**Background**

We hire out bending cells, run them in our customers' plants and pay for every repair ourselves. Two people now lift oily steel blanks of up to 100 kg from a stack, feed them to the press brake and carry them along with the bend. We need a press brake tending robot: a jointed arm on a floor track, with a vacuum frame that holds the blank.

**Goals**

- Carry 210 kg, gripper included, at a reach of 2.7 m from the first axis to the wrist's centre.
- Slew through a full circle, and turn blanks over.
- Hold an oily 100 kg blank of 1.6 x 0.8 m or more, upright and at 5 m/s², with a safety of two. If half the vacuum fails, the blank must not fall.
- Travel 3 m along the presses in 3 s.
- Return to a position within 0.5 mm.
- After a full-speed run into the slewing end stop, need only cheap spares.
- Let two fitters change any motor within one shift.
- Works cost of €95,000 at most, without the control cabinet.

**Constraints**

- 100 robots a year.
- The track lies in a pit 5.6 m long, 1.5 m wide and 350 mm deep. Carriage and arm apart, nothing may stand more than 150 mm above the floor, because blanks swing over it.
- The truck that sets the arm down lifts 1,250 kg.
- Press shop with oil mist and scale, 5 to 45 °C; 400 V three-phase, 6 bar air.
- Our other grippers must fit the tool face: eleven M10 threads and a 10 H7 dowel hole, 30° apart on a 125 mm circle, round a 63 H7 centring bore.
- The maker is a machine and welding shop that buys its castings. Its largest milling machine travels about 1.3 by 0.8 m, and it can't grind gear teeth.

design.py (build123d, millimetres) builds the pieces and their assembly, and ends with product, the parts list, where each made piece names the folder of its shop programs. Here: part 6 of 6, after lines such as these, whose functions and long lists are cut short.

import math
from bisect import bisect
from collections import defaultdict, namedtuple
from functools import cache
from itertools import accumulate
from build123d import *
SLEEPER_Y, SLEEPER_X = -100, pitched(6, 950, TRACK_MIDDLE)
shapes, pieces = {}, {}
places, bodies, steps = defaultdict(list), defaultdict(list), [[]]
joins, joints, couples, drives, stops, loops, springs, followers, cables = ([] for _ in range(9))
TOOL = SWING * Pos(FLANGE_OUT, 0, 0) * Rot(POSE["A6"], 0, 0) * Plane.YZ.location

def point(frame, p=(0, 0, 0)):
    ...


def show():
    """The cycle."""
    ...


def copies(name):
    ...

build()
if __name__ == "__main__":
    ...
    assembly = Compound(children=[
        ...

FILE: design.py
        *copies("Cap screw M16x55"),  # Cap screw M16x55
        *copies("Hood plug"),  # Hood plug
        *copies("Forearm"),  # Forearm
        *copies("Lip seal 50x68"),  # Lip seal 50x68
        *copies("A3 reducer case"),  # A3 reducer case
        *copies("A3 reducer seal"),  # A3 reducer seal
        *copies("A3 reducer main bearing"),  # A3 reducer main bearing
        *copies("A3 reducer carrier"),  # A3 reducer carrier
        *copies("A3 reducer disc"),  # A3 reducer disc
        *copies("A3 reducer crank"),  # A3 reducer crank
        *copies("A3 reducer input"),  # A3 reducer input
        *copies("O-ring 264x2.5"),  # O-ring 264x2.5
        *copies("Cap screw M16x50"),  # Cap screw M16x50
        *copies("Hose clamp"),  # Hose clamp
        *copies("Cap screw M6x16"),  # Cap screw M6x16
        *copies("Piston rod"),  # Piston rod
        *copies("O-ring 27x2.5"),  # O-ring 27x2.5
        *copies("Piston"),  # Piston
        *copies("Piston seal"),  # Piston seal
        *copies("Barrel"),  # Barrel
        *copies("Cylinder head"),  # Cylinder head
        *copies("Accumulator post"),  # Accumulator post
        *copies("Lip seal 40x50"),  # Lip seal 40x50
        *copies("O-ring 65.8x3"),  # O-ring 65.8x3
        *copies("Guide bush"),  # Guide bush
        *copies("Wiper"),  # Wiper
        *copies("Barrel foot"),  # Barrel foot
        *copies("Breather"),  # Breather
        *copies("Balancer eye"),  # Balancer eye
        *copies("Eye bearing inner ring"),  # Eye bearing inner ring
        *copies("Eye bearing outer ring"),  # Eye bearing outer ring
        *copies("Rod end"),  # Rod end
        *copies("Rod end ball"),  # Rod end ball
        *copies("Accumulator"),  # Accumulator
        *copies("Pressure gauge"),  # Pressure gauge
        *copies("Filling valve"),  # Filling valve
        *copies("Pivot spacer"),  # Pivot spacer
        *copies("Balancer pin"),  # Balancer pin
        *copies("Wrist body"),  # Wrist body
        *copies("O-ring 125x2.5"),  # O-ring 125x2.5
        *copies("O-ring 118x1.5"),  # O-ring 118x1.5
        *copies("Oil plug"),  # Oil plug
        *copies("Quill"),  # Quill
        *copies("Lip seal 25x42"),  # Lip seal 25x42
        *copies("Bearing 6005 inner ring"),  # Bearing 6005 inner ring
        *copies("Bearing 6005 balls"),  # Bearing 6005 balls
        *copies("Bearing 6005 outer ring"),  # Bearing 6005 outer ring
        *copies("A5 tube"),  # A5 tube
        *copies("Key 5x5x14"),  # Key 5x5x14
        *copies("Needle bearing cup"),  # Needle bearing cup
        *copies("Needle bearing cage"),  # Needle bearing cage
        *copies("Shaft seal"),  # Shaft seal
        *copies("Large mitre gear"),  # Large mitre gear
        *copies("Thrust washer"),  # Thrust washer
        *copies("A6 shaft"),  # A6 shaft
        *copies("Large thrust washer"),  # Large thrust washer
        *copies("Key 4x4x18"),  # Key 4x4x18
        *copies("Small mitre gear"),  # Small mitre gear
        *copies("Wrist reducer case"),  # Wrist reducer case
        *copies("Wrist reducer seal"),  # Wrist reducer seal
        *copies("Wrist reducer main bearing"),  # Wrist reducer main bearing
        *copies("Wrist reducer carrier"),  # Wrist reducer carrier
        *copies("Wrist reducer disc"),  # Wrist reducer disc
        *copies("Wrist reducer crank"),  # Wrist reducer crank
        *copies("Wrist reducer input"),  # Wrist reducer input
        *copies("O-ring 81.6x1.5"),  # O-ring 81.6x1.5
        *copies("Gauge post"),  # Gauge post
        *copies("Cap screw M8x35"),  # Cap screw M8x35
        *copies("Wrist reducer cover"),  # Wrist reducer cover
        *copies("A4 wheel"),  # A4 wheel
        *copies("A5 wheel"),  # A5 wheel
        *copies("Bearing 61911 inner ring"),  # Bearing 61911 inner ring
        *copies("Bearing 61911 balls"),  # Bearing 61911 balls
        *copies("Bearing 61911 outer ring"),  # Bearing 61911 outer ring
        *copies("Key 6x6x20"),  # Key 6x6x20
        *copies("Wrist root"),  # Wrist root
        *copies("Lip seal 20x38"),  # Lip seal 20x38
        *copies("Pinion shaft"),  # Pinion shaft
        *copies("Bearing 6004 inner ring"),  # Bearing 6004 inner ring
        *copies("Bearing 6004 balls"),  # Bearing 6004 balls
        *copies("Bearing 6004 outer ring"),  # Bearing 6004 outer ring
        *copies("Wrist pinion"),  # Wrist pinion
        *copies("Root seal"),  # Root seal
        *copies("Cap screw M10x55"),  # Cap screw M10x55
        *copies("Zeroing cartridge"),  # Zeroing cartridge
        *copies("Wrist motor housing"),  # Wrist motor housing
        *copies("Wrist motor stator"),  # Wrist motor stator
        *copies("Wrist motor front bearing"),  # Wrist motor front bearing
        *copies("Wrist motor rear bearing"),  # Wrist motor rear bearing
        *copies("Wrist motor brake"),  # Wrist motor brake
        *copies("Wrist motor resolver"),  # Wrist motor resolver
        *copies("Wrist motor sockets"),  # Wrist motor sockets
        *copies("Wrist motor rotor"),  # Wrist motor rotor
        *copies("O-ring 107.6x1.5"),  # O-ring 107.6x1.5
        *copies("Coupling"),  # Coupling
        *copies("Coupling spider"),  # Coupling spider
        *copies("Key 6x6x14"),  # Key 6x6x14
        *copies("Cap screw M8x30"),  # Cap screw M8x30
        *copies("Long shaft"),  # Long shaft
        *copies("Shaft stub"),  # Shaft stub
        *copies("Cap screw M10x180"),  # Cap screw M10x180
        *copies("Swing housing"),  # Swing housing
        *copies("O-ring 188x2.5"),  # O-ring 188x2.5
        *copies("A5 shaft"),  # A5 shaft
        *copies("Cap screw M8x75"),  # Cap screw M8x75
        *copies("Bearing sleeve"),  # Bearing sleeve
        *copies("Lip seal 12x24"),  # Lip seal 12x24
        *copies("Cross shaft"),  # Cross shaft
        *copies("Bearing 6001 inner ring"),  # Bearing 6001 inner ring
        *copies("Bearing 6001 balls"),  # Bearing 6001 balls
        *copies("Bearing 6001 outer ring"),  # Bearing 6001 outer ring
        *copies("Shim ring"),  # Shim ring
        *copies("Lip seal 70x85"),  # Lip seal 70x85
        *copies("Bearing 61814 inner ring"),  # Bearing 61814 inner ring
        *copies("Bearing 61814 balls"),  # Bearing 61814 balls
        *copies("Bearing 61814 outer ring"),  # Bearing 61814 outer ring
        *copies("Wrist dome"),  # Wrist dome
        *copies("Cap screw M10x60"),  # Cap screw M10x60
        *copies("Far sleeve"),  # Far sleeve
        *copies("Cap screw M5x20"),  # Cap screw M5x20
        *copies("Idler pin"),  # Idler pin
        *copies("Side wheel"),  # Side wheel
        *copies("Circlip"),  # Circlip
        *copies("Side pinion"),  # Side pinion
        *copies("Oval cover"),  # Oval cover
        *copies("Cap screw M5x16"),  # Cap screw M5x16
        *copies("A6 reducer case"),  # A6 reducer case
        *copies("A6 reducer seal"),  # A6 reducer seal
        *copies("A6 reducer main bearing"),  # A6 reducer main bearing
        *copies("A6 reducer carrier"),  # A6 reducer carrier
        *copies("A6 reducer disc"),  # A6 reducer disc
        *copies("A6 reducer crank"),  # A6 reducer crank
        *copies("A6 reducer input"),  # A6 reducer input
        *copies("O-ring 160x2.5"),  # O-ring 160x2.5
        *copies("Cap screw M8x40"),  # Cap screw M8x40
        *copies("Tool flange"),  # Tool flange
        *copies("Sunk screw M8x40"),  # Sunk screw M8x40
        *copies("Motor gland"),  # Motor gland
        *copies("Hatch seal"),  # Hatch seal
        *copies("Hatch cover"),  # Hatch cover
        *copies("Spine bar"),  # Spine bar
        *copies("Slot nut"),  # Slot nut
        *copies("Hub plate"),  # Hub plate
        *copies("Cross bar"),  # Cross bar
        *copies("Cap screw M6x25"),  # Cap screw M6x25
        *copies("End cap 40"),  # End cap 40
        *copies("Ejector"),  # Ejector
        *copies("Manifold"),  # Manifold
        *copies("Cap screw M6x12"),  # Cap screw M6x12
        *copies("Gripper adapter"),  # Gripper adapter
        *copies("Cap screw M10x40"),  # Cap screw M10x40
        *copies("Cup bar"),  # Cup bar
        *copies("Cup holder"),  # Cup holder
        *copies("Cap screw M6x35"),  # Cap screw M6x35
        *copies("Cup stem"),  # Cup stem
        *copies("Cup spring"),  # Cup spring
        *copies("Hose elbow"),  # Hose elbow
        *copies("Suction cup"),  # Suction cup
        *copies("End cap 30"),  # End cap 30
    ])
    product = {
        "name": "Press brake tending robot on a floor track",
        "yearly": 100,
        "pieces": pieces, "bodies": bodies, "joins": joins, "joints": joints, "couples": couples, "drives": drives, "stops": stops,
        "loops": loops, "springs": springs, "followers": followers, "order": steps[0],
        # The cabinet stands apart and feeds all rails through the feed connector and the energy chain. Its stop buttons open the
        # contactors of the seven servo drives and drop the brakes.
        #   400 V, 3 phases, one drive a motor: track, A1, A2, A3 22 A, 55 A peak (4 x 6 mm2, 16 mm); A4, A5, A6 7.6 A, 19 A peak (4 x 1.5 mm2, 11 mm).
        #       The track motor's cable runs straight to it; those of the other six lie beside it in the chain and end in the power socket's plug, of 70 A a pole.
        #   Earth: 16 mm2 to the bed's earth bolt, and through the panel's terminal to the base's; a core of its cable to each motor's housing.
        #   24 V, 12 A, brake outputs: a pair in each motor's cable, 2.1 A for a main motor and 1.1 A for a wrist motor.
        #   24 V, 1 A, with RS-485: signal socket, 8 mm cable, J1 of the resolver board, which makes its own 3.3 V and 6.5 V, 0.5 A each.
        #   2 V, 8 kHz, 0.1 A, from that board: J2 to J7, a 6 mm cable of screened pairs to each resolver of A1 to A6. The track's resolver is read by its drive.
        #   24 V, 2 A, outputs and inputs: the grease pump (6 mm); signal socket, 7 mm cable, manifold, a 5 mm cable to each ejector,
        #       with one output for its suction valve, one for its blow-off valve and an input for its vacuum switch.
        #   24 V, 0.1 A, two safe inputs: the track switch (6 mm).
        #   Air, 6 bar: air coupling, 10 mm hose, manifold, two ejectors, and a 6 mm hose to each of the 18 cups, for vacuum and for blowing off.
        "cables": cables,
        "tools": [{"on": "Tool flange-1", "at": point(TOOL), "payload_kg": 210}],  # the arm's rating, gripper included; the cups lift sheets of 100 kg
        "stands": False, "mounted": [f"Sleeper-{k + 1}" for k in range(len(SLEEPER_X))],  # anchored to the floor of the pit
        "show": list(show()),
        "spec": {"grams": 2742000, "volts": 400},
    }
